**Hand-over after the visit to the farm-equipment dealers**

They want a battery-powered six-rotor crop-spraying drone with folding arms and a 12 L tank. It goes in their catalogue for small growers and spray contractors who now walk steep or wet plots with a knapsack.

**Work**
- Payload is 12 kg of liquid.
- Rated draw is 4 kW at 44.4 V, for nine minutes a charge.
- A full tank must be sprayed out within 6 minutes, over a strip at least 3 m wide from about 2 m up.
- It takes standard flat-fan tips to ISO 10625, which growers already buy.

**Fits with**
- It runs on two of the packs the dealers stock: 22.2 V, 16 Ah, 1.95 kg, nominally 195 x 77 x 65 mm. Length varies from 191 to 200 mm.
- Folded, with propellers on, it must stand in a pickup box 1.4 x 1.4 m and 650 mm high.
- One person folds and unfolds it without tools, and lifts it with packs in and tank empty: 25 kg at most.

**Conditions**
- Spray mist, fertiliser, dust and a daily rinse.
- Firm landings with a full tank; allow three times its weight.
- Landing legs get bent. A dealer must be able to change one with hand tools.

**Numbers**
- 300 a year.
- The dealers want to sell at about €7,500 without packs, so it should cost us no more than €3,500 to build.

**Our maker**
- A machining, sheet-metal and die-casting shop that also moulds plastics and rubber.
- It has no carbon lay-up, and its plastics moulds can't hold metal inserts.

# The design

**Thirty kilograms on six propellers**

I budget 18 kg with packs, so 30 kg at take-off: 294 N, or 49 N a rotor in hover. A 660 mm propeller sweeps 0.342 m². The air leaves it at √(49 / (2 x 1.2 x 0.342)) = 7.7 m/s, so ideal power is 380 W a rotor and 2.3 kW in all. At an assumed 57% overall efficiency that is 4.0 kW, just the rating. Propellers of 560 mm would shorten the arms but need 4.7 kW, so they lose. With motors 745 mm from the centre, neighbouring axes are also 745 mm apart, which leaves 85 mm between discs.

Hover needs about 1.5 N m at 3,800 rpm. I choose a frameless outrunner kit of 125 rpm/V, rated 2.3 N m with a 4.5 N m peak, driving directly. Doubling the power raises thrust by 2^(2/3), to about 80 N a rotor. That takes 2.4 N m, so full thrust is for short spells. I use 80 N as the arm's load case.

We turn the base, bell and shaft ourselves. Two 6801 bearings, to be ordered sealed, sit in one bore. The shaft's end screw clamps their inner rings and a spacer against the bell, and a lip in the base takes the thrust. Ribs under the bell draw air in through slots in the pod's sides, past the controller and up between the coils.

**A hub of two thin plates**

At the middle of its hub screws an arm bends with 80 N x 654 mm = 52 N m. One flat plate as wide as the root, 49 mm, would need about 6.5 mm to stay at 150 MPa, and would leave no protected room for wiring. Two 2.5 mm plates above and below a 40 mm high root turn the moment into 52 / 0.0425 = 1.2 kN in each plate, about 200 N for each of six M3 screws.

Carbon roots and plates would be lighter, but the shop can't lay them up, and buying 1,800 moulded roots a year works against the cost aim. The roots are therefore die-cast A380, hollow, with the joint's seat turned and the screw holes drilled and tapped. The plates are laser-cut 6061. At the joint's mouth the root's wall is 2.4 mm and the stress is 80 N x 383 mm / 1,855 mm³ = 17 MPa. The outer arms are plain bought carbon tube, 35 x 2 mm, cut to length and drilled.

**Folding an arm that holds wires and a hose**

Unfolded, the propellers span 2.15 m. Detachable arms would fit the pickup, but each trip would mean up to six sets of plugs and four hoses opened in a dirty field. I fold each arm 90° down at a joint 420 mm out, and everything stays connected.

The 8 mm hinge pin lies 10 mm below the arm's axis, so lift presses the joint's faces together above it. At full thrust, 80 N x 313 mm = 25 N m acts over 32 mm from the pin to the top of the face: about 780 N, or 8 MPa in double shear. A screwed sleeve, M46 x 1.5, is captive on the outer half and pulls on a cone behind its head. It takes out the pin's play and holds the arm up on the ground. An over-centre latch would be quicker, but would need adjusting as it wore. The sockets and sleeve are turned and milled 6061, anodised.

The 12 mm loom crosses 15 mm above the pin, so folding draws 15 x π/2, or 23 to 24 mm. A helix in the root stores 30 mm, and a stretched cord pulls it back. Rubber grips on both sides keep the pull off the plugs.

**Liquid, packs and feet**

The tank hangs below the hub between the legs. It is rotationally moulded HDPE, which stands farm chemicals and suits 300 a year. Its sump lies 55 mm ahead of the hub's centre, because the machine flies nose down. Since the mould holds no inserts, twelve M5 inserts are heat-set in blind bosses that keep the liquid in.

The packs lie on a folded tray on the tank's deck. The tray's four inserts stand on a 177 mm diagonal. I allow 1.25% for scattered shrinkage, 1.1 mm at each screw, so the tray has slots along the diagonals with 1.5 mm of room each way. The lips are 207 mm apart, and sponge strips take up the packs' varying length.

The packs are wired in series, so neither can charge the other, and pulling a pack's plugs isolates the machine. With the packs sagging to 41.7 V, hover takes 4,000 / 41.7 = 96 A, or 16 A an arm, behind a 60 A fuse for each. Those fuses don't cover the leads from packs to board, where a short can start a fire, so the link between the packs runs through a sealed 250 A fuse under the lower shell's floor. Its opening would stop all six rotors, so it is a slow one. It must ride out full thrust, at least 2 x 96 = 192 A, and the second of a spin-up, up to 6 x 45 = 270 A, or 8% over its rating.

A separate spray boom would snag and would need its own fold. I hang four nozzles under the motors instead, the outer two 1,490 mm apart. Size 015 tips pass 0.59 L/min at 3 bar, 2.4 L/min together. A bought 3.5 L/min diaphragm pump covers that.

For landing, 3 x 294 N gives 221 N a leg. The legs are 18 x 2 mm tube splayed 21.8°. Without a tie between the sides, the splay would bend each leg at its socket to about 90 MPa. With braces 100 mm above the floor, the leg sees 221 N x 33 mm / 272 mm³ = 27 MPa at the brace's bolt hole, and the cross brace also carries the pump. A welded frame would have fewer pieces, but a bent leg would scrap it. All ten right-angled tube joints use one moulded tee half, twenty a machine, so one mould is spread over 6,000 pieces.

The canopy and lower shell are injection-moulded ASA. Thermoforming needs cheaper tools, but it can't form the lower shell's screw tabs and inner ribs.

**Building and mending it**

Roots go on the centre plate first, then lower shell, legs, tank, braces and pump. Each motor and pod is built on the bench. The loom is threaded through tube, joint and root before its hub plugs go on. Pods are wired from below and closed by their covers. The upper plate, electronics, canopy, propellers and packs follow.

To change a leg, the dealer undoes its socket bolt, brace tee and hanger screws, and both tees of the skid, which blocks its way out; on a front leg, cable ties are also cut and renewed. An outer arm is harder: its tube is bonded and riveted, and the joint is bonded to the root, so the spare is a whole arm.

**Verdicts**

Four changes called for below aren't in the model that follows yet: the saving in mass, or longer arms instead, the sleeves' catch, the propellers' strap and a fuse for each pack. All hold up its release.

- 12 kg payload: to be tested. I estimate about 470 N of thrust against a weight of 294 N. That the tank holds 12 L isn't shown: its volume up to the filler must be taken from the model.
- 4 kW for nine minutes at 44.4 V: missed at 20.7 kg, where a full tank takes 4 x (32.7 / 30)^1.5 = 4.6 kW. At 18 kg, to be tested: it uses 600 of 710 Wh.
- Tank out in 6 minutes: to be tested. The tips' rating gives 12 / 2.4 = 5 minutes, if the pump holds 3 bar at that flow.
- 3 m strip: to be tested in the rotors' wash.
- ISO 10625 tips: to be tested. The 015 size is in the standard, but growers' own tips must be tried in the bought nozzle's cap.
- Packs of 191 to 200 mm: met, as the 207 mm between the lips leaves 16 to 7 mm for two 8 mm strips. The shortest only just touch the sponge, so the straps hold them.
- Folded size: met with the blades held at 104° to the arms, at about 1,070 x 1,210 mm and 553 mm high. A loose blade could swing down into the ground, since its hub is then 125 mm up and the blade 330 mm long. A strap laced round the six propellers must hold them, and has still to be added.
- Folding without tools: met, with six hand sleeves.
- 25 kg lift: met at the 18 kg budget. The pieces may add up to 20.7 kg, still under the limit.
- Mist, fertiliser, dust and rinsing: to be tested. Pods are open to air, so I rely on sealed bearings, varnish and potting.
- Landing at three times the weight: missed until the sleeves have a catch, since one that shakes loose drops its arm. The rest is to be tested; only the legs' bending from their splay is worked out.
- Leg change with hand tools: met.
- 300 a year: the processes suit it.
- €3,500: not costed. Cast roots, laser-cut plates, plain bought tube and the shared tee serve it; two large shell moulds at this volume work against it.

Some weak spots remain. Aluminium roots and plates cost mass: at 20.7 kg the thrust margin drops from 1.6 to 1.5, and hover with a full tank exceeds 4 kW. So 2.7 kg must come out, or longer arms must carry larger propellers. Folded blades would then reach the ground unless the joints move outward too, which costs folded room. Hand-tightening clamps a joint with perhaps 430 N. Over 22 mm that is 9.5 N m, less than the lift's moment in hover, so the lower edge unloads and sleeve and pin take the pull; arm stiffness needs testing. A hand-worked catch must stop a sleeve shaking loose, which would drop an arm at touchdown, blades turning. How it can grip at whatever angle a sleeve comes tight has to be worked out. An arm that is let go lands on its hinge lug with about 160 N m. A lug 20 mm wide would yield at 205 N m, so ours is 23 mm wide and yields at 236 N m. Drop tests must show that it doesn't crack, since a cracked lug can fail in flight. The loom bends tightly when folded. Repeated folding must be tested, since a broken wire stops a rotor in flight. The packs' short-circuit current must be measured, since the link's fuse has to break it. A short between one pack's own two leads bypasses that fuse, so each pack needs one of its own, close to its cells.

design.py (build123d, millimetres) builds the pieces and their assembly, and ends with product, the parts list, where each made piece names the folder of its shop programs. Part 1 of 4:

FILE: design.py
"""Six-rotor crop sprayer with a 12 L tank and folding arms. Nose toward +y, battery end toward -y."""

import functools
import math

from build123d import *


# ---- Layout
ARMS = 6
ARM_STEP = 360 / ARMS
ARM_Z = 448  # arm axes above the floor; the hub's pieces have their origin at this height
SPLIT_R = 420  # faces of the folding joint
MOTOR_R = 745
TUBE_D = 35
TUBE_WALL = 2
PROP_ANGLES = (91, 93, 96, 88, 89, 91)
PROP_STOWED = 104  # folded, each blade lies over its neighbour's
NOZZLE_ARMS = (0, 1, 2, 3)
M3_CLEAR, M4_CLEAR, M5_CLEAR = 3.4, 4.5, 5.5
RIVET_HOLE, BOLT_HOLE = 3.3, 3.2

# ---- Arm roots and plates
ROOT_START, ROOT_BOX_END, ROOT_ROUND, ROOT_END = 50, 140, 250, 412
ROOT_W, ROOT_H = 49, 40
ROOT_NECK = (45, 38, 8)  # width, height and corner at the collar
ROOT_CORE = (22.8, 18.4, 12)  # half sizes of the hollow at the mouth, and its corner, which leaves metal for the screws
CORE_DRAFT = 0.75
ROOT_BORE = 27.2  # where the two cores meet
SEAT_D, SEAT_L, SEAT_LEAD_IN = 34.9, 52, 0.8  # the root's end is cast oversize and turned, to be bonded in its socket
ROOT_SCREWS = (56, 91, 126)
ROOT_SCREW_Y = 21
ROOT_TAP = 7
ROOT_PEGS, PEG = (62, 120), (4, 2)  # under each root; they locate it on the centre plate
ROOT_RIVET_R = 391
GLUE = 0.15
PLATE_T = 2.5  # aluminium, about as stiff as 3 mm of carbon laminate
PLATE_CORNERS = [(50, 130, 10), (116, 91, 14), (136, 50, 14)]
PLATE_HOLE_D = 34
UPPER_CORNERS = [(50, 130, 8), (92, 106, 8), (97, 56, 20), (138, 30, 8)]
UPPER_HOLE_D = 64
OVAL_Y, OVAL = -113, (40, 22)
GROMMET_LIP, GROMMET_BEAD, GROMMET_WALL = 5, 1.2, 3
COLLAR_R, COLLAR_L, COLLAR_H, COLLAR_NECK, COLLAR_GROOVE = 175.7, 11, 6, 3, 3.4

# ---- Shells
SHELL_WALL, SHELL_DRAFT, SHELL_DEPTH, SHELL_FILLET, RIB_DRAFT = 2, 2, 36, 6, 0.55
LAP_H, LAP_T, LAP_PLAY = 2, 0.9, 0.1  # the lower shell's lip inside the canopy's skirt
LOBE_R, LOBE_HALF = 177, 38
SHELL_NOSE, SHELL_WAIST = (36, 161, 24), [(121, 92, 50), (143, 52, 25)]
LOBE_CORNER = 11
# y, crown, ridge (x, z), crease (x, z), wing's height at WING_X
CANOPY_ROWS = [(-180, 84, 79, 72, 107, 54, 28), (-135, 93, 83, 79, 111, 56, 27), (-90, 101, 86, 86, 115, 58, 26), (-45, 105, 90, 92, 119, 60, 26),
               (0, 105, 91, 90, 115, 59, 26), (45, 101, 89, 85, 110, 57, 26), (90, 94, 85, 79, 106, 54, 26), (135, 85, 79, 72, 100, 50, 25), (180, 71, 69, 60, 91, 43, 22)]
CREASE_HALF = 3  # half the width of the rounding on ridges and creases
WING_X, CANOPY_EDGE, CANOPY_KINK = 186, 3, 3  # the flanks break into facets at this row
CHANNEL_HALF, CHANNEL_CROWN_R, CHANNEL_FLARE = 54, 240, 20
CHANNEL_CROWN_ARC, CHANNEL_END_R = 8, 60  # the louvres bend down into a gutter at each end
LOUVRES, LOUVRE_START, LOUVRE_PITCH, LOUVRE_DROP, LOUVRE_TOP = 5, -66, 9.5, 3.5, 103
CHANNEL_END_Z = 78
TAB_W, TAB_H, TAB_PLAY, TAB_SCREW_Z, TAB_PILOT, CANOPY_HOLE = 11, 10, 0.2, 5, 1.7, 2.4
PORT_Z, PORT = -20, (10, 4)
POCKET_HALF, POCKET_Y, POCKET_TOP, POCKET_RIB = 22, -148, -6, 1.4  # ribs round the set-up socket's place
CUP_R, CUP_D, CUP_BORE = 100, 13, 8  # the shell's own screws, one under each root
LEG_SLOT_X, LEG_SLOT = 108, (37, 28)  # the slots pass over the splayed sockets
DRAINS = [((104, 108), 14), ((143, 34), 8)]  # place and diameter, in each quarter of the floor
FLOOR_GROMMET = (35, 28, 42, 2.2)  # hole, bore, flange and its thickness

# ---- Folding joint; x from the joint's faces
SOCKET_D, SOCKET_BORE, WIRE_BORE, BEAD_D = 40, 35, 24, 44
INNER_L, BEAD_L = 58, 13
TUBE_BORE = 35.2  # the outer tube is bonded as well as pinned
LOCK_THREAD, LOCK_PITCH, THREAD_L = 46, 1.5, 10  # M46 x 1.5 on the inner socket
PIN_D, PIN_L, PIN_X, PIN_Z, PIN_PRESS = 8, 35, 12.1, -10, 0.03
LUG_W, LUG_R, LUG_PLAY = 23, 8, 0.1  # it yields at 236 N m; an arm that drops onto its stop asks about 160
WIRE_WAY_D, WIRE_WAY_Z, WIRE_MOUTH = 15, 5.5, 1.5  # over the lug
GUIDE_BORE, GUIDE_FLANGE, GUIDE_PRESS = 13, (18, 1.5), 0.1  # the loom slides through this bush
PINCH_Z, PINCH_HALF, PINCH_DEPTH, PINCH_BLANK = -22, 7, 26, 55
SLIT_W, SLIT_SAW, SLIT_AT = 1.2, 63, (-56, -42)
INNER_WINDOW, OUTER_WINDOW, WINDOW_W, WINDOW_R = (-37, -21), (39, 71), 13, 5.2
HEAD_D, HEAD_L, SPIGOT_L, OUTER_L, TUBE_SEAT = 44, 23, 15, 95, 27  # the sleeve pulls on a 45 degree cone behind the head
ORING, ORING_GROOVE, ORING_ROOT = (43, 1.5), 3, 43.6  # it lies in the thread's relief
END_COLLAR_L, COLLAR_BORE, COLLAR_SCREW_X = 17, 40.1, 86
SLEEVE_FROM, SLEEVE_TO, SLEEVE_D, SLEEVE_RING_D, SLEEVE_RING_L, SLEEVE_NECK_D, SLEEVE_NECK_L = -17, 28, 55, 58, 7, 53, 3
SLEEVE_MOUTH, SLEEVE_RELIEF, SLEEVE_BORE, SLEEVE_EYE = 46.1, (46.4, 1, 6), 44.4, 40.2
FLUTES, FLUTE_D, FLUTE_ROOT, FLUTE_END, NOTCH_ROOT = 12, 8, 25.2, 3, 26.6  # round-ended flutes in the grip, notches in the ring
FOLD = 90
EDGE = 0.5

# ---- Motor pod; x from the motor's axis
POD_TOP, POD_BOTTOM, POD_CEILING = 21, -17, 17
POD_BACK, POD_TIP, POD_HALF, POD_BULGE, POD_CHAMFER = -57, 65, 31, 42, 1.5
CLAMP_START, CLAMP_GAP, EAR_HALF, EAR_Z, CLAMP_FLAT = -100, 0.5, 29, 7, 8.5
CLAMP_SCREWS, CLAMP_SCREW_Y, CLAMP_SEAT_Z = (-92, -70), 24.5, 6
CLAMP_WINDOW = (-81, 12.5, 18, 9)
POD_RIVET_X = -75
CUTTER_R = 5.2
CLAMP_CORNERS = [(CLAMP_START, 25, 0), (-96, EAR_HALF, 0), (-66, EAR_HALF, 0), (-57.5, 18.5, CUTTER_R)]
POD_CORNERS = [(-45, POD_HALF, 4), (52, POD_HALF, 4), (POD_TIP, 18, 4)]
CAP_L = 38
CAVITY_CORNERS, CAVITY_BULGE = [(-53, 14, 6), (-33, 28.5, 6), (41, 28.5, 6), (60, 13, 6)], 39.5
INLET_Z, INLET_W, INLET_ANGLES, INLET_SAW, INLET_ROOT = (-4, 3.5, 11), 3, (72, 108, 252, 288), 32, 37  # slots through the bulge: the motor's cooling air comes in here
WIRE_SLOT, WIRE_SLOT_R = (-38, 26, 12), 3
BOOT_BORE, BOOT_BEAD = 8, 0.8
LENS_W, LENS_TOP, LENS_T = 8.5, 15, 3
LAMP_BOARD, LAMP_PADS = (20, 30, 1.6), (1.7, 10)
COVER_T, COVER_SCREW_X, COVER_SCREW_Y, COVER_TAP = 2, (-43, 50), 26.5, 6
COVER_DRAINS, COVER_DRAIN_D, CLINCH_HOLE = [(0, 36), (0, -36), (54, 0)], 5, 4.2
HOSE_EXIT, HOSE_GROMMET = (-27, 0), (12, 8, 16, 2)  # the hose leaves the pod here
NOZZLE_PITCH = 28.4
ESC_SIZE, ESC_X, ESC_EAR, ESC_EAR_T = (70, 40, 16), 15, (26, 24), 2.5  # screwed under the roof
FEED_PLUG_AT, PHASE_PLUG_AT, SIGNAL_PLUG_AT, LAMP_PLUG_X = (0, -11.5), (0, 9.5), (-13, 9), 34

# ---- Motor and propeller; z from the pod's top
MOTOR_D, BASE_T, BASE_PILOT = 80, 6.5, (26, 1.5)
MOTOR_PCD, MOTOR_SINK, PHASE_HOLE = 40, 9, (-31, 11)
VENT_R, VENT_D, VENT_ANGLES = 31, 11, (60, 90, 120, 150, 210, 240, 270, 300)  # through the pod's roof and the motor's base
BOSS_D, BOSS_TOP, STATOR_SEAT = 28, 27.2, (32, 10)
BEARING = (12, 21, 5)  # 6801
BEARING_Z, BEARING_LIP, BEARING_PLAY = (2, 21), 18.5, 0.04  # the upper outer ring is bonded against the lip, the lower one slides
STATOR_D, STATOR_H, SLOTS, POLES = 72.4, 14, 36, 42
RING_Z, RING_BORE, MAGNET_BORE = (7.3, 30.4), 77, 73.2
BELL_RIM_Z, BELL_CONE_Z, BELL_TOP, BELL_BOSS_D, BELL_INSIDE, BELL_NOSE_D = 32.5, 36, 40, 36, 27.8, 14.6
VANES, VANE_W, VANE_FROM, VANE_TOP, VANE_CORNER = 8, 3, 20, 31, 2.2  # ribs under the bell, which work as a fan
EXHAUST_R, EXHAUST_W, EXHAUST_ARC = 35.4, 3, 30  # a slot between each two ribs
BELL_PRESS, SHAFT_TAP = 0.03, 10  # ground shaft in a reamed bore
THRUST_WASHER, SHAFT_SHORT = (5.3, 14, 2), 0.5  # the washer bears on the inner ring, clear of the shaft's end
SHAFT_SPACER = (14, 0.9)  # between the inner rings
WAVE_WASHER, WAVE_HIGH, SPRING_SEAT = (17.6, 20.6, 0.3), 1.2, (20.9, 1.7)  # 2.1 free; it pushes the lower bearing up, as the thrust does
SHAFT_HEAD, SHAFT_PILOT = (16, 3), (10, 15)  # 10 mm propeller seat
PROP_HUB, PROP_PCD, PROP_PITCH = (44, 16), 23, 216
# radius, leading edge, trailing edge, thickness
BLADE_ROWS = [(12, 17, -17, 14), (40, 17, -17, 10), (75, 20, -25, 7.5), (115, 22, -34, 6), (165, 22, -30, 5), (218, 20, -23.5, 3.8), (270, 16, -16.5, 2.8), (320, 10, -9.5, 1.8), (330, -1, -8, 1.2)]
PROP_CAP = (32, 4)

# ---- Nozzle stem; z from the pod cover
STEM_FLANGE, STEM_D, STEM_L, STEM_SEAT = (36, 4), 16, 52, 25
STEM_TUBE, STEM_END = (12, 2), -120
NOZZLE_SOCKET, NOZZLE_BOLT_Z, NOZZLE_PORT = (15, 13), 7, (-14, 12)  # the socket is measured across its bolt's seats

# ---- Landing gear
GEAR_D, GEAR_WALL = 18, 2
LEG_X, LEG_Y, SPLAY = 101, 64, 21.8
LEG_SCREWS = [(-18, 0), (12, 14), (12, -14)]
FLANGE_T, FLANGE_CORNERS = 5, [(-23, 7, 4), (-6, 19, 6), (17, 19, 5)]
LEG_SOCKET, LEG_BOLT, LEG_LEAD_IN = (25, 3.4, 34), 26, 20  # the mitred leg stands on the flange
SKID_HALF, FOAM_D, FOAM_BORE, FOAM_FROM, FOAM_TO = 252, 34, 17, 100, 255
BRACE_Z = 100
TEE_D, TEE_RUN, TEE_BRANCH, TEE_GAP, TEE_BOLTS, TEE_SEAT, TEE_BOSS = 24, 34, 44, 0.4, (0, 20, 35), 9.2, 12.5
NUT_POCKET = (5.7, 2)  # across flats and deep
HANGER_H, HANGER_RING, HANGER_EAR, HANGER_TONGUE, HANGER_HALF, HANGER_SLIT = 15, 12.5, 23, 55, 7, 1.5
HANGER_SCREWS, HANGER_VOIDS, HANGER_VOID_D = [(19, 4), (19, 11)], (-21, -30, -39), 7

# ---- Tank, packs and pump; z from the floor
TANK_WALL, TANK_TOP, TANK_FILLET, TANK_DRAFT = 3, 283, 9, 4
TANK_WAIST, TANK_CORNERS = 222, [(48, 274, 45), (148, 90, 60), (148, -76, 14), (162, -96, 24), (162, -170, 24), (116, -215, 24)]
TANK_CHINE, CHINE_CORNERS = 150, [(50, 238, 45), (136, 80, 60), (136, -78, 14), (148, -96, 24), (148, -138, 24), (104, -180, 24)]
TANK_SUMP, SUMP_CORNERS = 110, [(14, 81, 10), (26, 65, 10), (26, 55, 6), (28, 49, 6), (28, 39, 8), (16, 29, 8)]  # ahead of the middle, for flight nose down
BAY_Z, DECK_FROM, DECK_SLOPE = 262, -150, 17
SHOULDER_CORNERS = [(39, 258, 30), (121, 94, 45), (121, -84, 10), (147, -108, 13), (147, -160, 13), (128, -181, 13), (86, -181, 13), (86, 84, 14)]
SHOULDER_DRAFT, SHOULDER_FILLET = 8, 6
GUTTERS = [(-70, 15), (0, 38), (70, 15)]  # middle and half width of the flat channels that run from under the packs to the tail
GUTTER_FROM, GUTTER_STEP, GUTTER_DEEP, GUTTER_DRAFT, GUTTER_CORNER, GUTTER_FILLET, GUTTER_RIM = -82, -155, (4, 9), 40, 14, 4, 6
NECK_Y, NECK_D, NECK_H, NECK_PITCH, NECK_RELIEF = 170, 80, 25, 3, 5  # M80 x 3
NECK_FLANGE, NECK_BORE, MOUTH_D = (88, 3), 64, 72
CAP_D, CAP_TOP, CAP_SKIRT, CAP_VENT, CAP_FLUTE_ROOT = 88, 3, 16, 6, 42.5
GASKET_T, GASKET_FREE, GASKET_BORE = 2, 3, 66
STRAINER_SEAT, STRAINER_DEPTH = (68, 2), 50
TANK_NUT, NUT_HEAD = (104, LEG_Y), 1
NUT_D, NUT_FLANGE, NUT_L, NUT_SEAT = 7, 10, 10, 11.5
SPARE_NUTS = [(120, -144), (120, -164)]
OUTLET_Y, OUTLET_D, OUTLET_FLANGE, OUTLET_BORE, G18 = 55, 16, 28, 8.8, 9.728
ELBOW_DROP, ELBOW_REACH = 15, 23.5  # push-in elbow G1/8 for 8 mm hose
TRAY_T, TRAY_HALF, TRAY_LIP, TRAY_SPACER, TRAY_SCREWS = 2, 80, 17, (5.3, 10, 5), [(73, 34), (73, -66)]
TRAY_SCREW_SLOT = (8, 5.8)  # ISO 273 coarse in width; each points at the middle of the four screws, the way the tank shrinks
PACK, PACK_Y = (65, 195, 77), -50
PACK_PAD, PACK_GAP = (150, 8, 15), 6  # sponge strips at the packs' ends and between them, squeezed to this gap; they take packs 191 to 200 long
STRAP_Y, STRAP_W, STRAP_T = (-100, 5), 20, 2
PUMP_PLATE, PUMP_WINDOW, SADDLE_X, SADDLE_Y, SADDLE_GAP = (140, 110, 4), (80, 30), 58, 17, 0.4
PUMP_FEET, PUMP_DROP = (30, 28), 24
METER_AT, METER_EAR, SPLITTER_AT, TEE_EYE = (20, 52), 15, (-45, 52), 10
HOSE_TEE_DOWN, HOSE_D, HOSE_TEE_D = 52, 6, 13
BALANCE_PLUGS = [(-58, -178), (50, -172)]
PACK_LEAD_D, PACK_LEAD_X, PACK_LEAD_Z, PACK_LEAD_REACH = 7.5, 26, (28, 63), 45  # 6 AWG; black below and red above, at each pack's right edge
PLUG_D, PLUG_L, PLUG_NOSE, RECEPTACLE_L = 12, 26, (9, 12), 22  # a pack's plugs, and their sockets
PAIR_X, PAIR_PITCH, RECEPTACLE_Y = 20, 14, -133  # a pair of sockets for each pack, under the hub's tail
HOLDER, HOLDER_Y, HOLDER_GAP, HOLDER_BOLTS = (88, 14, 11), -142, 0.3, (-38, 0, 38)  # each half of the sockets' clamp
LARGE_WASHER = (3.2, 9, 0.8)
FUSE, FUSE_AT, FUSE_EARS = (24, 50, 22), (-PAIR_X - PAIR_PITCH / 2, -77), (18, 15, 3)  # in the packs' link, ahead of the left outer socket; the ears' place and thickness

# ---- Electronics
BOARD, BOARD_CORNER, BOARD_HOLE_D, BOARD_T, STANDOFF_H = (120, 136), 26, 50, 2, 12
BOARD_SCREWS, PLUG_R = (44, 26), 44
SUPPLY_PADS, SUPPLY_PAD_Y, SUPPLY_PAD_HOLE = (-9, 9), -56, 5.8  # plus and minus
LOOM_D, LOOM_Z = 12, 5  # the braid round an arm's wires and hose, and its height over the hinge
LOOP_FROM, LOOP_TO, LOOP_TURNS, LOOP_STEPS = 56, 410, 2.75, 24  # its service loop, a long helix in the root
LOOP_R, LOOP_EASE, LOOP_TIE = 11, (30, 20), 350  # radius in the root's box; lengths over which it starts and stops winding; the return cord's tie
CORD_D, CORD_KNOT = 3, 6
GRIP_BORE, GRIP_COLLAR, GRIP_SQUEEZE = 11.4, (15, 5), 0.2  # a cable tie draws each grip's collar onto the loom
GRIP_BODY, GRIP_NOSE, BUNG_FLANGE, BUNG_NOSE = 6, 5, (47, 39, 2), 4
IN_LOOM = {"hose": (0, 2.2), "plus": (1.85, -2.3), "minus": (-1.85, -2.3), "signal": (-4, 0.2)}
TIE_DOWN, PUMP_BUNDLE = 200, 7
AUX_PLUGS = [(-12, 58), (12, 58)]
PAD_T, CORNER_PAD = 3, (18, 15, 2)
CONTROLLER, CONTROLLER_Y = (48, 40, 16), 105
GNSS, GNSS_Y = (34, 28, 12), 111
BRIDGE, BRIDGE_POST_X, BRIDGE_POST_H = (70, 28, 2), 31, 20  # it carries the satellite receiver, and holds the controller down on its pads
CLIP_D, CLIP_W, CLIP_T, CLIP_REACH, CLIP_Y, CLIP_POST_H = 7, 10, 1.2, 11.5, 77, 60  # a P-clip on a post takes the pull of the controller's leads
XT60, XT30, MR60, SIGNAL_PLUG = (8.2, 15.6, 26), (10.2, 5.2, 20), (8.2, 20.5, 26), (5, 7, 12)
SIGNAL_PORTS, SIGNAL_PITCH, SIGNAL_Y = 8, 5.5, 91
XT60_PITCH, LEAD_HOLE, XT30_PITCH, XT30_HOLE = 7.2, 4.5, 5, 1.8
MODULE, MODULE_AT = (20, 34, 12), (78, 52)

# ---- Worked out
PLATE_Z = -ROOT_H / 2 - PLATE_T
UPPER_TOP = ROOT_H / 2 + PLATE_T
SIN, COS, TAN = (f(math.radians(SPLAY)) for f in (math.sin, math.cos, math.tan))
LEG_TOP = ARM_Z + PLATE_Z - FLANGE_T
SKID_Z = FOAM_D / 2
LEG_SPAN, BRACE_DOWN = (LEG_TOP - SKID_Z) / COS, (LEG_TOP - BRACE_Z) / COS
SKID_X, BRACE_X = LEG_X + LEG_SPAN * SIN, LEG_X + BRACE_DOWN * SIN
HANGER_Z = TANK_TOP + NUT_HEAD
HANGER_X = LEG_X + (LEG_TOP - HANGER_Z - HANGER_H / 2) * TAN
HANGER_REACH = HANGER_X - TANK_NUT[0]
TUBE_FROM, TUBE_TO = SPLIT_R + TUBE_SEAT, MOTOR_R + POD_BACK
SLEEVE_TRAVEL = OUTER_L - END_COLLAR_L - SLEEVE_TO
ORING_X = -THREAD_L - ORING_GROOVE / 2
ESC_Z = POD_CEILING - ESC_SIZE[2]
NECK_TOP = TANK_TOP + NECK_H
TRAY_Z = BAY_Z + NUT_HEAD + TRAY_SPACER[2]
TRAY_INSIDE, PACK_X = PACK[1] + 2 * PACK_GAP, (PACK[0] + PACK_GAP) / 2
PACK_Z = TRAY_Z + TRAY_T
PUMP_Z = BRACE_Z - GEAR_D / 2 - PUMP_PLATE[2]
BOARD_Z = UPPER_TOP + STANDOFF_H
HOLDER_Z = -SHELL_DEPTH - HOLDER[2]
LOOP_NARROW = (LOOM_D + CORD_D) / 2
UP, DOWN = (Align.CENTER, Align.CENTER, Align.MIN), (Align.CENTER, Align.CENTER, Align.MAX)


def tan(degrees):
    return math.tan(math.radians(degrees))


def ease(x, start, end):
    """Rises smoothly from 0 at start to 1 at end."""
    share = min(max((x - start) / (end - start), 0), 1)
    return share * share * (3 - 2 * share)


def polar(r, degrees, y=0.0):
    """The point r along and y beside a ray at that angle."""
    c, s = math.cos(math.radians(degrees)), math.sin(math.radians(degrees))
    return r * c - y * s, r * s + y * c


def four(x, y):
    return [(x, y), (-x, y), (-x, -y), (x, -y)]


def both_sides(half):
    """A clockwise outline from its right half, listed from +y to -y."""
    return [*half, *((-x, y, r) for x, y, r in reversed(half))]


def all_round(quarter):
    return both_sides([*quarter, *((x, -y, r) for x, y, r in reversed(quarter))])


def outline(corners, inset=0.0, plane=Plane.XY):
    """A closed wire through clockwise corners (x, y, radius), moved inward by inset."""
    runs = []
    for before, (x, y, r), after in zip([corners[-1], *corners], corners, [*corners[1:], corners[0]]):
        p = Vector(x, y)
        a, b = (p - Vector(*before[:2])).normalized(), (Vector(*after[:2]) - p).normalized()
        na, nb = Vector(a.Y, -a.X), Vector(b.Y, -b.X)
        mitre, turn = (na + nb) / (1 + na.dot(nb)), 1 if a.cross(b).Z < 0 else -1
        centre, arc = p + mitre * r * turn, r * turn - inset
        runs.append([centre - n * arc for n in (na, mitre.normalized(), nb)] if r else [p + mitre * inset])
    runs = [[plane.from_local_coords(p) for p in run] for run in runs]
    edges = []
    for run, following in zip(runs, [*runs[1:], runs[0]]):
        edges += [Edge.make_three_point_arc(*run)] if len(run) == 3 else []
        edges.append(Edge.make_line(run[-1], following[0]))
    return Wire(edges)


def drafted(corners, z0, z1, draft, inset=0.0):
    """The outline at z0, narrowing toward z1."""
    return Solid.make_loft([outline(corners, inset, Plane.XY.offset(z0)), outline(corners, inset + abs(z1 - z0) * tan(draft), Plane.XY.offset(z1))], ruled=True)


def turned(profile, axis=Axis.Z):
    """The solid of a closed profile of (diameter, place along the axis)."""
    points = [(d / 2, 0, s) if axis == Axis.Z else (s, 0, d / 2) for d, s in profile]
    return Solid.revolve(Face(Wire.make_polygon(points)), 360, axis)


def hollowed(outside, room, z):
    """The wall between a body and its room, which both end in a flat face at z."""
    rim = lambda face: face.geom_type == GeomType.PLANE and abs(face.center().Z - z) < 0.001 and abs(face.normal_at().Z) > 0.999
    outer, inner = (next(f for f in body.faces() if rim(f)).outer_wire() for body in (outside, room))
    return Solid(Shell([Face(outer, [inner]), *(f for body in (outside, room) for f in body.faces() if not rim(f))])).fix()


def bore(d, start, way, length):
    return Solid.make_cylinder(d / 2, length, Plane(start, z_dir=way))


# ---------------------------------------------------------------- Hub
def root_section(x, w, h, r, side, top=0.0):
    """A rounded box section across the arm; its sides bulge by side, for draft, and its top and bottom by top."""
    y, z = w / 2 - side, h / 2 - top
    a, b = (y, z - r), (y - r, z)
    chord = Vector(*b) - Vector(*a)
    lean_a, lean_b = 2 * math.atan2(side, z - r), 2 * math.atan2(top, y - r)
    mid = (Vector(*a) + Vector(*b)) / 2 + Vector(1, 1).normalized() * chord.length / 2 * math.tan((math.pi / 2 - lean_a - lean_b) / 4)
    quarter = [(w / 2, 0), a, (mid.X, mid.Y), b]
    half = [*quarter, (0, h / 2), *((-u, v) for u, v in reversed(quarter[1:]))]
    ring = [Vector(x, u, v) for u, v in [*half, *((-u, -v) for u, v in half)]]
    trios = [(ring[k - 1], ring[k], ring[k + 1]) for k in range(0, 16, 2)]
    return Wire([Edge.make_line(p, r) if (q - p).cross(r - q).length < 1e-6 else Edge.make_three_point_arc(p, q, r) for p, q, r in trios])


def round_section(x, d):
    """A circle, in the same eight arcs as root_section."""
    c, s = (d / 2 * f(math.radians(25)) for f in (math.cos, math.sin))
    return root_section(x, d, d, c - s, d / 2 - c, d / 2 - c)


def neck_section(x, grow=0.0):
    w, h, r = ROOT_NECK
    return root_section(x, w + 2 * grow, h + 2 * grow, r + grow, 0.5)


@functools.cache
def root_outside():
    box = [root_section(x, ROOT_W, ROOT_H, 2.5, 0.5) for x in (ROOT_START, ROOT_BOX_END)]
    neck = [neck_section(COLLAR_R + s * (COLLAR_L / 2 + 1)) for s in (-1, 1)]
    blend = [neck[1], root_section(205, 39.5, 36.2, 9, 1, 0.7), root_section(228, 36, 35.3, 8.8, 1.5, 1.4), round_section(ROOT_ROUND, TUBE_D)]
    with BuildPart() as root:
        add(Solid.make_loft([*box, *neck], ruled=True))
        add(Solid.make_loft(blend))
        add(bore(TUBE_D, (ROOT_ROUND, 0, 0), (1, 0, 0), ROOT_END - ROOT_ROUND))
    return root.part


def root_cores(past):
    """The hollow of the box and that of the tube, each running past its end."""
    def box(x):
        y, z, r = (size - (x - ROOT_START) * tan(CORE_DRAFT) for size in ROOT_CORE)
        return root_section(x, 2 * y, 2 * z, r, 0)
    blend = [root_section(169, 41.4, 33.6, 10.2, 0.2), root_section(183, 40.6, 33.2, 10, 0.3), root_section(205, 35, 31.6, 8.4, 0.9, 0.6), root_section(228, 31, 30.2, 7.4, 1.2, 1.1), round_section(ROOT_ROUND, ROOT_BORE)]
    mouth = ROOT_BORE + 2 * (ROOT_END + past - ROOT_ROUND) * tan(CORE_DRAFT)
    return Solid.make_loft([box(ROOT_START - past), box(ROOT_BOX_END), *blend], ruled=True), turned([(0, ROOT_ROUND), (ROOT_BORE, ROOT_ROUND), (mouth, ROOT_END + past), (0, ROOT_END + past)], Axis.X)


def root_pegs():
    d, high = PEG
    return [turned([(0, 0), (d, 0), (d - 0.4, -high), (0, -high)]).moved(Pos(x, 0, -ROOT_H / 2)) for x in ROOT_PEGS]


def root_screws():
    return [(x, s * ROOT_SCREW_Y) for x in ROOT_SCREWS for s in (1, -1)]


def hub_screws():
    return [polar(x, k * ARM_STEP, y) for k in range(ARMS) for x, y in root_screws()]


def cup_places():
    return [polar(CUP_R, k * ARM_STEP) for k in range(ARMS)]


def leg_screws():
    return [(sx * (LEG_X + x), sy * LEG_Y + y) for sx, sy in four(1, 1) for x, y in LEG_SCREWS]


def root_seat():
    """(diameter, x) of the turned end, from its face inward."""
    return [(SEAT_D - SEAT_LEAD_IN, ROOT_END), (SEAT_D, ROOT_END - SEAT_LEAD_IN), (SEAT_D, ROOT_END - SEAT_L)]


def make_arm_root():
    with BuildPart() as root:
        add([root_outside(), *root_pegs()])
        add(turned([*root_seat(), (SOCKET_D, ROOT_END - SEAT_L), (SOCKET_D, ROOT_END)], Axis.X), mode=Mode.SUBTRACT)
        for core in root_cores(1):
            add(core, mode=Mode.SUBTRACT)
        for s in (1, -1):
            for d, deep in ((3, ROOT_TAP), (2.5, ROOT_TAP + 2)):
                add([bore(d, (x, y, s * ROOT_H / 2), (0, 0, -s), deep) for x, y in root_screws()], mode=Mode.SUBTRACT)
        with Locations((CUP_R, 0)):  # room for the tip of the shell's screw
            Cylinder(M4_CLEAR / 2, ROOT_H, align=DOWN, mode=Mode.SUBTRACT)
        with Locations((ROOT_RIVET_R, 0)):
            Cylinder(RIVET_HOLE / 2, TUBE_D, align=UP, mode=Mode.SUBTRACT)
    return root.part


def make_centre_plate():
    with BuildPart() as plate:
        with BuildSketch():
            add(Face(outline(all_round(PLATE_CORNERS))))
            Circle(PLATE_HOLE_D / 2, mode=Mode.SUBTRACT)
            with Locations((0, OVAL_Y)):
                SlotOverall(*OVAL, mode=Mode.SUBTRACT)
            with Locations(*hub_screws(), *leg_screws()):
                Circle(M3_CLEAR / 2, mode=Mode.SUBTRACT)
            with Locations(*(polar(x, k * ARM_STEP) for k in range(ARMS) for x in ROOT_PEGS)):
                Circle(PEG[0] / 2 + 0.1, mode=Mode.SUBTRACT)
            with Locations(*cup_places()):
                Circle(1.5, mode=Mode.SUBTRACT)
        extrude(amount=PLATE_T, dir=(0, 0, 1))
    return plate.part


def bridge_posts():
    return [(s * BRIDGE_POST_X, GNSS_Y) for s in (1, -1)]


def make_bridge():
    with BuildPart() as bridge:
        with BuildSketch():
            RectangleRounded(*BRIDGE[:2], 6)
            with GridLocations(2 * BRIDGE_POST_X, 0, 2, 1):
                Circle(M3_CLEAR / 2, mode=Mode.SUBTRACT)
        extrude(amount=BRIDGE[2])
    return bridge.part


def make_upper_plate():
    with BuildPart() as plate:
        with BuildSketch():
            add(Face(outline(all_round(UPPER_CORNERS))))
            Circle(UPPER_HOLE_D / 2, mode=Mode.SUBTRACT)
            with Locations((0, OVAL_Y)):
                SlotOverall(*OVAL, mode=Mode.SUBTRACT)
            with Locations(*hub_screws(), *four(*BOARD_SCREWS), *bridge_posts()):
                Circle(M3_CLEAR / 2, mode=Mode.SUBTRACT)
            with Locations((CLIP_REACH, CLIP_Y)):
                Circle(M4_CLEAR / 2, mode=Mode.SUBTRACT)
        extrude(amount=PLATE_T, dir=(0, 0, 1))
    return plate.part


def grommet_outside():
    with BuildPart() as ring:
        for z, lip in ((-GROMMET_WALL, GROMMET_LIP), (PLATE_T, GROMMET_BEAD)):
            with BuildSketch(Plane.XY.offset(z)):
                SlotOverall(OVAL[0] + 2 * lip, OVAL[1] + 2 * lip)
            extrude(amount=GROMMET_WALL)
        fillet(ring.edges().group_by(Axis.Z)[0] + ring.edges().group_by(Axis.Z)[-1], 2)
        with BuildSketch():
            SlotOverall(*OVAL)
        extrude(amount=PLATE_T)
    return ring.part


def grommet_opening(past):
    with BuildPart() as opening:
        with BuildSketch(Plane.XY.offset(-GROMMET_WALL - past)):
            SlotOverall(OVAL[0] - 2 * GROMMET_WALL, OVAL[1] - 2 * GROMMET_WALL)
        extrude(amount=PLATE_T + 2 * (GROMMET_WALL + past))
    return opening.part


def make_grommet():
    with BuildPart() as grommet:
        add(grommet_outside())
        add(grommet_opening(1), mode=Mode.SUBTRACT)
    return grommet.part


def collar_outside():
    end, groove = COLLAR_L / 2, COLLAR_GROOVE / 2
    rows = [(-end, COLLAR_H - 2), (1 - end, COLLAR_H - 0.5), (2 - end, COLLAR_H), (-groove, COLLAR_H)]
    lip = Solid.make_loft([neck_section(x, grow) for x, grow in rows], ruled=True)
    with BuildPart() as collar:
        add([lip, lip.mirror(Plane.YZ)])
        extrude(Face(neck_section(-groove, COLLAR_NECK)), COLLAR_GROOVE, dir=(1, 0, 0))
    return collar.part


def collar_opening(past):
    return Solid.extrude(Face(neck_section(-COLLAR_L / 2 - past)), (COLLAR_L + 2 * past, 0, 0))


def make_root_collar():
    with BuildPart() as collar:
        add(collar_outside())
        add(collar_opening(1), mode=Mode.SUBTRACT)
    return collar.part


def shell_corners():
    lobe = [(*polar(LOBE_R, ARM_STEP, s * LOBE_HALF), LOBE_CORNER) for s in (1, -1)]
    return all_round([SHELL_NOSE, *lobe, *SHELL_WAIST, (LOBE_R, LOBE_HALF, LOBE_CORNER)])


def arm_openings():
    opening = Solid.extrude(Face(neck_section(LOBE_R - 8, COLLAR_NECK)), (16, 0, 0))
    return [opening.rotate(Axis.Z, k * ARM_STEP) for k in range(ARMS)]


def tab_planes():
    """Where the canopy's screws meet the seam: x points out of the wall."""
    corners, planes = shell_corners(), []
    for a, b, share in ((corners[0], corners[1], 0.5), (corners[4], corners[5], 0.55)):
        along = Vector(b[0] - a[0], b[1] - a[1])
        spot, out = Vector(*a[:2]) + along * share, Vector(-along.Y, along.X).normalized()
        planes += [Plane((sx * spot.X, sy * spot.Y, 0), (sx * out.X, sy * out.Y, 0), (0, 0, 1)) for sx, sy in four(1, 1)]
    return planes


@functools.cache
def tray_body(wall):
    """The lower shell's outside, or with wall its room."""
    body = drafted(shell_corners(), 0, wall - SHELL_DEPTH, SHELL_DRAFT, wall)
    return body.fillet(SHELL_FILLET - wall, body.edges().group_by(Axis.Z)[0])


def shell_tabs():
    """A rib up the wall for each screw, and a tab that stands past the seam inside the canopy."""
    def rib(x0, x1, half, z0, z1, draft=RIB_DRAFT):
        return drafted([(x0, half, 0), (x1, half, 0), (x1, -half, 0), (x0, -half, 0)], z0, z1, draft)
    foot = SHELL_WALL - SHELL_DEPTH - 0.5
    tab = rib(-10.8, -1.6, 2.7, foot, 0).fuse(rib(-10.4, -3, 2.3, 0, TAB_H), rib(-4.4, -SHELL_WALL - TAB_PLAY, TAB_W / 2, 0, TAB_H, SHELL_DRAFT), rib(-4.75, -1.3, TAB_W / 2 + 0.4, foot, LAP_H))
    tabs = [tab.moved(plane.location) for plane in tab_planes()]
    clip = tray_body(SHELL_WALL / 2).fuse(Solid.make_box(400, 400, 2 * TAB_H, Plane((-200, -200, 0))))
    return list(Compound(tabs).intersect(clip).solids())


def shell_lap(play=0.0):
    """The lip on the lower shell's rim, or with play its rebate in the canopy."""
    lap = drafted(shell_corners(), 0, LAP_H + 2 * play, SHELL_DRAFT, SHELL_WALL - LAP_T - play)
    return lap if play else lap - drafted(shell_corners(), LAP_H, 0, SHELL_DRAFT, SHELL_WALL - LAP_H * tan(SHELL_DRAFT))


def shell_pocket():
    """Three ribs against the tail wall, round the place of the set-up socket."""
    foot, back = SHELL_WALL - SHELL_DEPTH - 0.5, -SHELL_NOSE[1] - 2
    frame = lambda grow: [(x, y, 0) for x, y in ((POCKET_HALF + grow, POCKET_Y + grow), (POCKET_HALF + grow, back - 1 + grow), (-POCKET_HALF - grow, back - 1 + grow), (-POCKET_HALF - grow, POCKET_Y + grow))]
    ribs = drafted(frame(POCKET_RIB / 2), foot, POCKET_TOP, RIB_DRAFT, (foot - POCKET_TOP) * tan(RIB_DRAFT)) - drafted(frame(-POCKET_RIB / 2), POCKET_TOP, foot, RIB_DRAFT)
    return ribs & tray_body(SHELL_WALL / 2)


def shell_cups():
    """Cups that reach up to the centre plate, and the recesses in them for the screws' heads."""
    cup = turned([(0, 1 - SHELL_DEPTH), (CUP_D, 1 - SHELL_DEPTH), (CUP_D - 1, PLATE_Z), (0, PLATE_Z)])
    recess = turned([(0, -1 - SHELL_DEPTH), (CUP_BORE + 1, -1 - SHELL_DEPTH), (CUP_BORE, PLATE_Z - SHELL_WALL), (M3_CLEAR, PLATE_Z - SHELL_WALL), (M3_CLEAR, PLATE_Z + 1), (0, PLATE_Z + 1)])
    return [cup.moved(Pos(*p)) for p in cup_places()], [recess.moved(Pos(*p)) for p in cup_places()]


def floor_holes():
    with BuildPart() as holes:
        with BuildSketch(Plane.XY.offset(-SHELL_DEPTH - 1)):
            Circle(FLOOR_GROMMET[0] / 2)
            with Locations((0, OVAL_Y)):
                SlotOverall(*OVAL)
            with Locations(*four(LEG_SLOT_X, LEG_Y)):
                SlotOverall(*LEG_SLOT)
            for place, d in DRAINS:
                with Locations(*four(*place)):
                    Circle(d / 2)
            with Locations(*((x, HOLDER_Y) for x in HOLDER_BOLTS), *((FUSE_AT[0] + x, FUSE_AT[1] + y) for x, y in fuse_ears())):
                Circle(M3_CLEAR / 2)
        extrude(amount=SHELL_WALL + 1.5)
    return holes.part.solids()


def shell_port(length):
    """The opening for the set-up lead, in the tail."""
    with BuildPart() as port:
        for y, grow in ((SHELL_NOSE[1] - 5, 0), (SHELL_NOSE[1] + length, length * tan(2))):
            with BuildSketch(Plane.XZ.offset(y)):
                with Locations((0, PORT_Z)):
                    SlotOverall(PORT[0] + grow, PORT[1] + grow)
        loft(ruled=True)
    return port.part


def make_lower_shell():
    cups, recesses = shell_cups()
    with BuildPart() as shell:
        add(hollowed(tray_body(0), tray_body(SHELL_WALL), 0))
        add([shell_lap(), shell_pocket(), *shell_tabs(), *cups])
        add([*recesses, *floor_holes(), *arm_openings(), shell_port(60)], mode=Mode.SUBTRACT)
        add([bore(TAB_PILOT, p.from_local_coords((0, 0, TAB_SCREW_Z)), -p.x_dir, 12) for p in tab_planes()], mode=Mode.SUBTRACT)
    return shell.part


def canopy_places(row):
    """Where a section's points lie: close together round ridge and crease, so that these run crisply from row to row."""
    ridge_x, crease_x = row[2], row[4]
    marks = [0, ridge_x - CREASE_HALF, ridge_x + CREASE_HALF, crease_x - CREASE_HALF, crease_x + CREASE_HALF, WING_X]
    half = [a + (b - a) * ease(n + 1, 0, count) for a, b, count in zip(marks, marks[1:], (12, 3, 4, 3, 8)) for n in range(count)]
    return [*(-x for x in reversed(half)), 0, *half]


def canopy_section(row, wall):
    """Crown, flanks and wings as one curve with rounded creases."""
    y, crown, ridge_x, ridge_z, crease_x, crease_z, wing_z = row
    bends = [(ridge_x / 2, crown, 24), (ridge_x, ridge_z, CREASE_HALF), (crease_x, crease_z, CREASE_HALF), (WING_X, wing_z, 0)]  # x, z, half width of the rounding
    slopes = [0, *((b[1] - a[1]) / (b[0] - a[0]) for a, b in zip(bends, bends[1:]))]
    points = []
    for x in canopy_places(row):
        z, slope = crown, 0
        for (at, _, half), before, after in zip(bends, slopes, slopes[1:]):
            share = min(max((abs(x) - at + half) / (2 * half), 0), 1)
            z += (after - before) * (half * share ** 2 + max(abs(x) - at - half, 0))
            slope += (after - before) * share
        points.append(Vector(x, y, z) - Vector(math.copysign(slope, x), 0, 1).normalized() * wall)
    return Edge.make_spline(points, parameters=canopy_places(CANOPY_ROWS[CANOPY_KINK]))


def channel(wall):
    """What the louvred channel takes from the canopy's tail."""
    steps = [(LOUVRE_START + 10, LOUVRE_TOP + 10)]
    for k in range(LOUVRES):
        y, z = LOUVRE_START - k * LOUVRE_PITCH, LOUVRE_TOP - k * LOUVRE_DROP
        steps += [(y, z - 2), (y - 2.5, z - 2), (y - 4.5, z - 0.8), (y - 7, z - 1.2)]
    steps += [(LOUVRE_START - LOUVRES * LOUVRE_PITCH, LOUVRE_TOP - LOUVRES * LOUVRE_DROP - 2), (-185, CHANNEL_END_Z)]
    profile = [(0, y + wall / 2, z - wall * 1.1) for y, z in steps] + [(0, -185, 150), (0, steps[0][0] + wall / 2, 150)]
    axis = Axis((0, 0, LOUVRE_TOP - CHANNEL_CROWN_R), (0, 1, 0))
    section = Face(Wire.make_polygon(profile))
    end = Solid.revolve(section, 65, Axis((0, 0, LOUVRE_TOP - CHANNEL_END_R), (0, 1, 0))).rotate(axis, CHANNEL_CROWN_ARC)
    floor = Solid.revolve(section.rotate(axis, -CHANNEL_CROWN_ARC), 2 * CHANNEL_CROWN_ARC, axis).fuse(end, end.mirror(Plane.YZ))
    half = [(CHANNEL_HALF + wall + (z - 70) * tan(CHANNEL_FLARE), z, 0) for z in (130, 50)]
    return floor & Solid.extrude(Face(outline(both_sides(half), plane=Plane.XZ)), (0, -200, 0))


@functools.cache
def canopy_body(wall):
    """The canopy's outside, or with wall its room."""
    behind, kink, ahead = CANOPY_ROWS[CANOPY_KINK - 1:CANOPY_KINK + 2]
    straights = [tuple(a + (b - a) * 0.35 for a, b in zip(kink, row)) for row in (behind, ahead)]
    roof = Shell.make_loft([Wire([canopy_section(row, wall)]) for row in sorted([*CANOPY_ROWS, *straights])]).face()
    body = (drafted(shell_corners(), 0, 130, SHELL_DRAFT, wall) & Solid.extrude(roof, (0, 0, -130))).solid()
    if not wall:
        walls = [f for f in body.faces() if f.bounding_box().min.Z < 1]
        body = body.fillet(CANOPY_EDGE, [e for f in walls for e in f.edges() if e.bounding_box().min.Z > 10])
    return (body - channel(wall)).solid()


def make_canopy():
    with BuildPart() as canopy:
        add(hollowed(canopy_body(0), canopy_body(SHELL_WALL), 0))
        add([shell_lap(LAP_PLAY), *arm_openings(), *(bore(CANOPY_HOLE, p.from_local_coords((1, 0, TAB_SCREW_Z)), -p.x_dir, 5) for p in tab_planes())], mode=Mode.SUBTRACT)
    return canopy.part


# ---------------------------------------------------------------- Folding joint
def socket_windows(start, end):
    """Two slots right through, at 45 degrees to each side of the top."""
    with BuildPart() as slots:
        for lean in (45, -45):
            with BuildSketch(Plane.XY.rotated((lean, 0, 0))):
                with Locations(((start + end) / 2, 0)):
                    RectangleRounded(end - start, WINDOW_W, WINDOW_R)
            extrude(amount=SOCKET_D, both=True)
    return slots.part


def inner_socket_outside():
    """(diameter, x) from the root's end to the joint's face."""
    back, step = -INNER_L, BEAD_L - INNER_L
    return [(PINCH_BLANK, back), (PINCH_BLANK, step), (BEAD_D - 1, step), (SOCKET_D, step + 3), (SOCKET_D, -SPIGOT_L - 3), (LOCK_THREAD, -SPIGOT_L), (LOCK_THREAD, -1), (LOCK_THREAD - 2, 0)]


def inner_socket_inside():
    seat = ROOT_END - SPLIT_R
    return [(SOCKET_BORE, seat), (SOCKET_BORE, EDGE - INNER_L), (SOCKET_BORE + 2 * EDGE, -INNER_L)]

def make_inner_socket():
    with BuildPart() as socket:
        add(turned([*inner_socket_outside(), (0, 0), (0, ROOT_END - SPLIT_R), *inner_socket_inside()], Axis.X))
        add(bore(WIRE_WAY_D, (0, 0, WIRE_WAY_Z), (-1, 0, 0), SPIGOT_L), mode=Mode.SUBTRACT)
        with BuildSketch(Plane.YZ.offset(ORING_X)):  # the O-ring's drag keeps the sleeve from shaking loose
            Circle(LOCK_THREAD)
            Circle(ORING_ROOT / 2, mode=Mode.SUBTRACT)
        extrude(amount=ORING_GROOVE / 2, both=True, mode=Mode.SUBTRACT)
        with BuildSketch(Plane.YZ.offset(-INNER_L)) as bead:  # the bead keeps a lug below, for the pinch screw
            Circle(BEAD_D / 2)
            with Locations((0, -PINCH_DEPTH / 2)):
                Rectangle(2 * PINCH_HALF, PINCH_DEPTH)
            fillet([v for v in bead.vertices() if abs(abs(v.X) - PINCH_HALF) < 0.01 and v.Y > -PINCH_DEPTH + 1], 4.2)
        keep = extrude(amount=BEAD_L, mode=Mode.PRIVATE)
        add(bore(PINCH_BLANK + 2, (-INNER_L, 0, 0), (1, 0, 0), BEAD_L) - keep, mode=Mode.SUBTRACT)
        with BuildSketch(Plane.XZ):  # hinge lug; its pin has play, so that the sleeve can close the faces
            with Locations((PIN_X / 2, PIN_Z)):
                Rectangle(PIN_X, 2 * LUG_R)
            with Locations((PIN_X, PIN_Z)):
                Circle(LUG_R)
        extrude(amount=LUG_W / 2, both=True)
        add(socket_windows(*INNER_WINDOW), mode=Mode.SUBTRACT)
        x = BEAD_L / 2 - INNER_L
        for hole in (bore(PIN_D + 0.1, (PIN_X, -LUG_W, PIN_Z), (0, 1, 0), 2 * LUG_W), bore(3, (x, -20, PINCH_Z), (0, 1, 0), 40), bore(M3_CLEAR, (x, 0, PINCH_Z), (0, 1, 0), 20),
                     bore(6, (x, PINCH_HALF - 1, PINCH_Z), (0, 1, 0), 20), bore(SLIT_SAW, (SLIT_AT[0], -SLIT_W / 2, SLIT_AT[1]), (0, 1, 0), SLIT_W),
                     bore(RIVET_HOLE, (ROOT_RIVET_R - SPLIT_R, 0, 0), (0, 0, 1), SOCKET_D)):
            add(hole, mode=Mode.SUBTRACT)
    return socket.part


def outer_socket_inside():
    return [(TUBE_BORE + 2 * EDGE, OUTER_L), (TUBE_BORE, OUTER_L - EDGE), (TUBE_BORE, TUBE_SEAT), (WIRE_BORE + 2 * WIRE_MOUTH, TUBE_SEAT), (WIRE_BORE, TUBE_SEAT - WIRE_MOUTH),
            (WIRE_BORE, WIRE_MOUTH), (WIRE_BORE + 2 * WIRE_MOUTH, 0)]


def outer_socket_shank():
    """(diameter, x) from the outer end to the head, with the cone that the sleeve pulls on."""
    return [(SOCKET_D - 2 * EDGE, OUTER_L), (SOCKET_D, OUTER_L - EDGE), (SOCKET_D, HEAD_L + (HEAD_D - SOCKET_D) / 2), (HEAD_D, HEAD_L)]


def make_outer_socket():
    knuckle = HEAD_D / 2 + PIN_Z
    with BuildPart() as socket:
        add(turned([(HEAD_D - 2 * EDGE, 0), (HEAD_D, EDGE), *outer_socket_shank()[::-1], *outer_socket_inside()], Axis.X))
        with BuildSketch(Plane.XZ):  # the knuckles are round about the pin
            with Locations((PIN_X, PIN_Z)):
                Rectangle(2 * knuckle, 2 * knuckle, align=Align.MAX)
                Circle(knuckle, mode=Mode.SUBTRACT)
        extrude(amount=HEAD_D, both=True, mode=Mode.SUBTRACT)
        Box(2 * (PIN_X + LUG_R + LUG_PLAY), LUG_W + 2 * LUG_PLAY, HEAD_D, align=DOWN, mode=Mode.SUBTRACT)  # its floor meets the lug when folded
        add(socket_windows(*OUTER_WINDOW), mode=Mode.SUBTRACT)
        add(bore(PIN_D - PIN_PRESS, (PIN_X, -HEAD_D, PIN_Z), (0, 1, 0), 2 * HEAD_D), mode=Mode.SUBTRACT)
        add(bore(3, (COLLAR_SCREW_X, -HEAD_D, 0), (0, 1, 0), 2 * HEAD_D), mode=Mode.SUBTRACT)
    return socket.part


def sleeve_outside():
    ring, neck = SLEEVE_FROM + SLEEVE_RING_L, SLEEVE_FROM + SLEEVE_RING_L + SLEEVE_NECK_L
    return [(SLEEVE_RING_D - 2, SLEEVE_FROM), (SLEEVE_RING_D, SLEEVE_FROM + 1), (SLEEVE_RING_D, ring), (SLEEVE_NECK_D, ring), (SLEEVE_NECK_D, neck), (SLEEVE_D, neck), (SLEEVE_D, SLEEVE_TO - 3), (SLEEVE_D - 6, SLEEVE_TO)]


def sleeve_inside():
    """A union nut: eye and cone at the outer end, then relief and thread, and a plain mouth over the O-ring."""
    cone, (relief, near, far) = lambda d: (d, HEAD_L + (HEAD_D - d) / 2), SLEEVE_RELIEF
    return [(SLEEVE_EYE, SLEEVE_TO), cone(SLEEVE_EYE), cone(SLEEVE_BORE), (SLEEVE_BORE, far), (relief, far), (relief, near), (LOCK_THREAD, near), (LOCK_THREAD, -THREAD_L),
            (SLEEVE_MOUTH, -THREAD_L), (SLEEVE_MOUTH, SLEEVE_FROM + 2), (SLEEVE_MOUTH + 1.4, SLEEVE_FROM)]


def flute_places(root):
    return [polar(root + FLUTE_D / 2, 360 / FLUTES * (n + 0.5)) for n in range(FLUTES)]


def make_lock_sleeve():
    with BuildPart() as sleeve:
        add(turned([*sleeve_outside(), *sleeve_inside()], Axis.X))
        for root, start, end in ((NOTCH_ROOT, SLEEVE_FROM, SLEEVE_FROM + SLEEVE_RING_L), (FLUTE_ROOT, FLUTE_END, SLEEVE_TO)):
            with BuildSketch(Plane.YZ.offset(start)):
                with Locations(*flute_places(root)):
                    Circle(FLUTE_D / 2)
            extrude(amount=end - start, mode=Mode.SUBTRACT)
        with Locations(*((FLUTE_END, *p) for p in flute_places(FLUTE_ROOT))):
            Sphere(FLUTE_D / 2, rotation=(0, 90, 0), mode=Mode.SUBTRACT)
    return sleeve.part


def end_collar_outside():
    return [(SOCKET_D + 1.6, 0), (BEAD_D, 3), (BEAD_D, END_COLLAR_L - 4.5), (BEAD_D - 1, END_COLLAR_L - 4.5), (BEAD_D - 1, END_COLLAR_L - 3.4), (BEAD_D, END_COLLAR_L - 3.4), (BEAD_D, END_COLLAR_L - 1), (BEAD_D - 2, END_COLLAR_L)]


def make_end_collar():
    with BuildPart() as collar:
        add(turned([*end_collar_outside(), (COLLAR_BORE + 0.6, END_COLLAR_L), (COLLAR_BORE, END_COLLAR_L - 0.3), (COLLAR_BORE, 0)], Axis.X))
        add(bore(BOLT_HOLE, (COLLAR_SCREW_X - OUTER_L + END_COLLAR_L, -BEAD_D, 0), (0, 1, 0), 2 * BEAD_D), mode=Mode.SUBTRACT)
    return collar.part


def guide_outside():
    """(diameter, z) from the tip, which lies just short of the joint's face, to the flange's back."""
    (flange, t), d, tip = GUIDE_FLANGE, WIRE_WAY_D + GUIDE_PRESS, SPLIT_R - ROOT_END - 0.2
    return [(d - 0.6, tip), (d, tip - 0.8), (d, 0), (flange, 0), (flange, -t)]


def guide_inside():
    """(diameter, z) from the flared mouth to the tip."""
    t, tip = GUIDE_FLANGE[1], guide_outside()[0][1]
    return [(GUIDE_BORE + 3, -t), (GUIDE_BORE + 1, -0.2), (GUIDE_BORE, 2), (GUIDE_BORE, tip - 0.8), (GUIDE_BORE + 0.6, tip)]


def make_loom_guide():
    with BuildPart() as guide:
        add(turned([*guide_outside(), *guide_inside()]))
    return guide.part


def grip_outside():
    """A nose that lines the outer socket's wire way, a body that fills the tube and bears on the socket's shoulder, and a collar for the tie."""
    d, (collar, high) = TUBE_D - 2 * TUBE_WALL + 2 * GRIP_SQUEEZE, GRIP_COLLAR
    with BuildPart() as grip:
        add(turned([(0, -GRIP_NOSE), (WIRE_BORE - 0.4, -GRIP_NOSE), (WIRE_BORE, 0), (d, 0), (d, GRIP_BODY - 1), (d - 2, GRIP_BODY), (0, GRIP_BODY)]))
        with Locations((0, LOOM_Z, GRIP_BODY)):
            Cylinder(collar / 2, high, align=UP)
    return grip.part


def grip_opening(past):
    return bore(GRIP_BORE, (0, LOOM_Z, -GRIP_NOSE - past), (0, 0, 1), GRIP_NOSE + GRIP_BODY + GRIP_COLLAR[1] + 2 * past)


def make_loom_grip():
    with BuildPart() as grip:
        add(grip_outside())
        add(grip_opening(1), mode=Mode.SUBTRACT)
    return grip.part


def bung_outside():
    """A nose that fills the root's mouth, a flange that bears on it, and a collar for the tie."""
    (width, height, corner), (collar, high) = (size + GRIP_SQUEEZE for size in ROOT_CORE), GRIP_COLLAR
    with BuildPart() as bung:
        with BuildSketch():
            RectangleRounded(2 * width, 2 * height, corner)
        extrude(amount=BUNG_NOSE, taper=2)
        with BuildSketch():
            RectangleRounded(*BUNG_FLANGE[:2], 6)
        extrude(amount=-BUNG_FLANGE[2])
        with Locations((LOOP_R, 0, -BUNG_FLANGE[2])):
            Cylinder(collar / 2, high, align=DOWN)
    return bung.part


def bung_openings(past):
    """For the loom and the return cord."""
    length = BUNG_NOSE + BUNG_FLANGE[2] + GRIP_COLLAR[1] + 2 * past
    return [bore(d, (x, 0, BUNG_NOSE + past), (0, 0, -1), length) for d, x in ((GRIP_BORE, LOOP_R), (CORD_D, 0))]


def make_root_bung():
    with BuildPart() as bung:
        add(bung_outside())
        add(bung_openings(1), mode=Mode.SUBTRACT)
    return bung.part


def drilled_tube(d, wall, length, holes=()):
    """A tube up z, with cross holes along x."""
    with BuildPart() as tube:
        Cylinder(d / 2, length, align=UP)
        Cylinder(d / 2 - wall, length, align=UP, mode=Mode.SUBTRACT)
        for z in holes:
            add(bore(BOLT_HOLE, (-d, 0, z), (1, 0, 0), 2 * d), mode=Mode.SUBTRACT)
    return tube.part


def make_arm_tube():  # comes cut to length and drilled
    with BuildPart() as tube:
        add(drilled_tube(TUBE_D, TUBE_WALL, TUBE_TO - TUBE_FROM, [COLLAR_SCREW_X - TUBE_SEAT]))
        add(bore(RIVET_HOLE, (0, 0, MOTOR_R + POD_RIVET_X - TUBE_FROM), (0, 1, 0), TUBE_D), mode=Mode.SUBTRACT)
    return tube.part


# ---------------------------------------------------------------- Motor pod
def mirrored(half):
    """A clockwise outline from its +y half, listed toward +x."""
    return [*half, *((x, -y, r) for x, y, r in reversed(half))]


def pod_plan(corners, inset=0.0):
    """The pod seen from above, with the bulge under the motor."""
    with BuildSketch() as plan:
        add(Face(outline(mirrored(corners), inset)))
        Circle(POD_BULGE - inset)
        fillet([v for v in plan.vertices() if abs(abs(v.Y) - POD_HALF + inset) < 0.01 and abs(v.X) < 35], CUTTER_R + inset)
    return plan.sketch


def cavity_plan():
    with BuildSketch() as plan:
        add(Face(outline(mirrored(CAVITY_CORNERS))))
        Circle(CAVITY_BULGE)
    return plan.sketch


def motor_vents():
    return [polar(VENT_R, angle) for angle in VENT_ANGLES]


def cover_screws():
    return [(x, s * COVER_SCREW_Y) for x in COVER_SCREW_X for s in (1, -1)]


def controller_screws():
    return [(ESC_EAR[0], s * ESC_EAR[1]) for s in (1, -1)]


def stem_screws():
    return [(0, s * NOZZLE_PITCH / 2) for s in (1, -1)]


def clamp_section():
    """Half of the clamp, seen along the tube."""
    return both_sides([(CLAMP_FLAT, POD_TOP, 0), (CLAMP_FLAT + POD_TOP - EAR_Z, EAR_Z, CUTTER_R), (EAR_HALF, EAR_Z, 0), (EAR_HALF, CLAMP_GAP, 0)])


def clamp_screws():
    return [(x, s * CLAMP_SCREW_Y) for x in CLAMP_SCREWS for s in (1, -1)]


def make_motor_mount():
    x, y, length, width = CLAMP_WINDOW
    with BuildPart() as mount:
        extrude(pod_plan([*CLAMP_CORNERS, *POD_CORNERS]).moved(Pos(0, 0, POD_BOTTOM)), POD_TOP - POD_BOTTOM, dir=(0, 0, 1))
        chamfer([e for e in mount.edges().group_by(Axis.Z)[-1] if e.bounding_box().max.X > POD_BACK + 1], POD_CHAMFER)
        clamp = Solid.extrude(Face(outline(clamp_section(), plane=Plane.YZ.offset(POD_BACK))), (-50, 0, 0))
        add(Solid.make_box(50, 100, 100, Plane((POD_BACK - 50, -50, -50))) - clamp, mode=Mode.SUBTRACT)
        add(bore(TUBE_D, (POD_BACK, 0, 0), (-1, 0, 0), 50), mode=Mode.SUBTRACT)
        add(bore(WIRE_BORE, (POD_BACK - 1, 0, 0), (1, 0, 0), 8), mode=Mode.SUBTRACT)
        extrude(cavity_plan().moved(Pos(0, 0, POD_CEILING)), 40, dir=(0, 0, -1), mode=Mode.SUBTRACT)
        with Locations((POD_TIP, 0, LENS_TOP)):
            Box(20, LENS_W, 40, align=DOWN, mode=Mode.SUBTRACT)
        with Locations(*((*polar(INLET_ROOT + INLET_SAW / 2, angle), z) for angle in INLET_ANGLES for z in INLET_Z)):
            Cylinder(INLET_SAW / 2, INLET_W, mode=Mode.SUBTRACT)
        with BuildSketch(Plane.XY.offset(POD_CEILING - 1)):
            Circle(BASE_PILOT[0] / 2 + 0.05)
            with Locations((WIRE_SLOT[0], 0)):
                RectangleRounded(*WIRE_SLOT[1:], WIRE_SLOT_R)
            with PolarLocations(MOTOR_PCD / 2, 4, start_angle=45):
                Circle(M4_CLEAR / 2)
            with Locations(*motor_vents()):
                Circle(VENT_D / 2)
            with Locations(*controller_screws()):
                Circle(1.5)
        extrude(amount=10, mode=Mode.SUBTRACT)
        with Locations((0, 0, POD_CEILING)), PolarLocations(MOTOR_PCD / 2, 4, start_angle=45):
            Cone(MOTOR_SINK / 2, 0, MOTOR_SINK / 2, align=UP, mode=Mode.SUBTRACT)
        with BuildSketch():
            with Locations((x, y), (x, -y)):
                RectangleRounded(length, width, 2.6)
            with Locations(*clamp_screws()):
                Circle(M3_CLEAR / 2)
            with Locations((POD_RIVET_X, 0)):
                Circle(RIVET_HOLE / 2)
        extrude(amount=POD_TOP, mode=Mode.SUBTRACT)
        with Locations(*((*p, CLAMP_SEAT_Z) for p in clamp_screws())):
            Cylinder(3, 10, align=UP, mode=Mode.SUBTRACT)
        with Locations(*((*p, POD_BOTTOM) for p in cover_screws())):
            Cylinder(1.5, COVER_TAP, align=UP, mode=Mode.SUBTRACT)
            Cylinder(1.25, COVER_TAP + 2, align=UP, mode=Mode.SUBTRACT)
    return mount.part
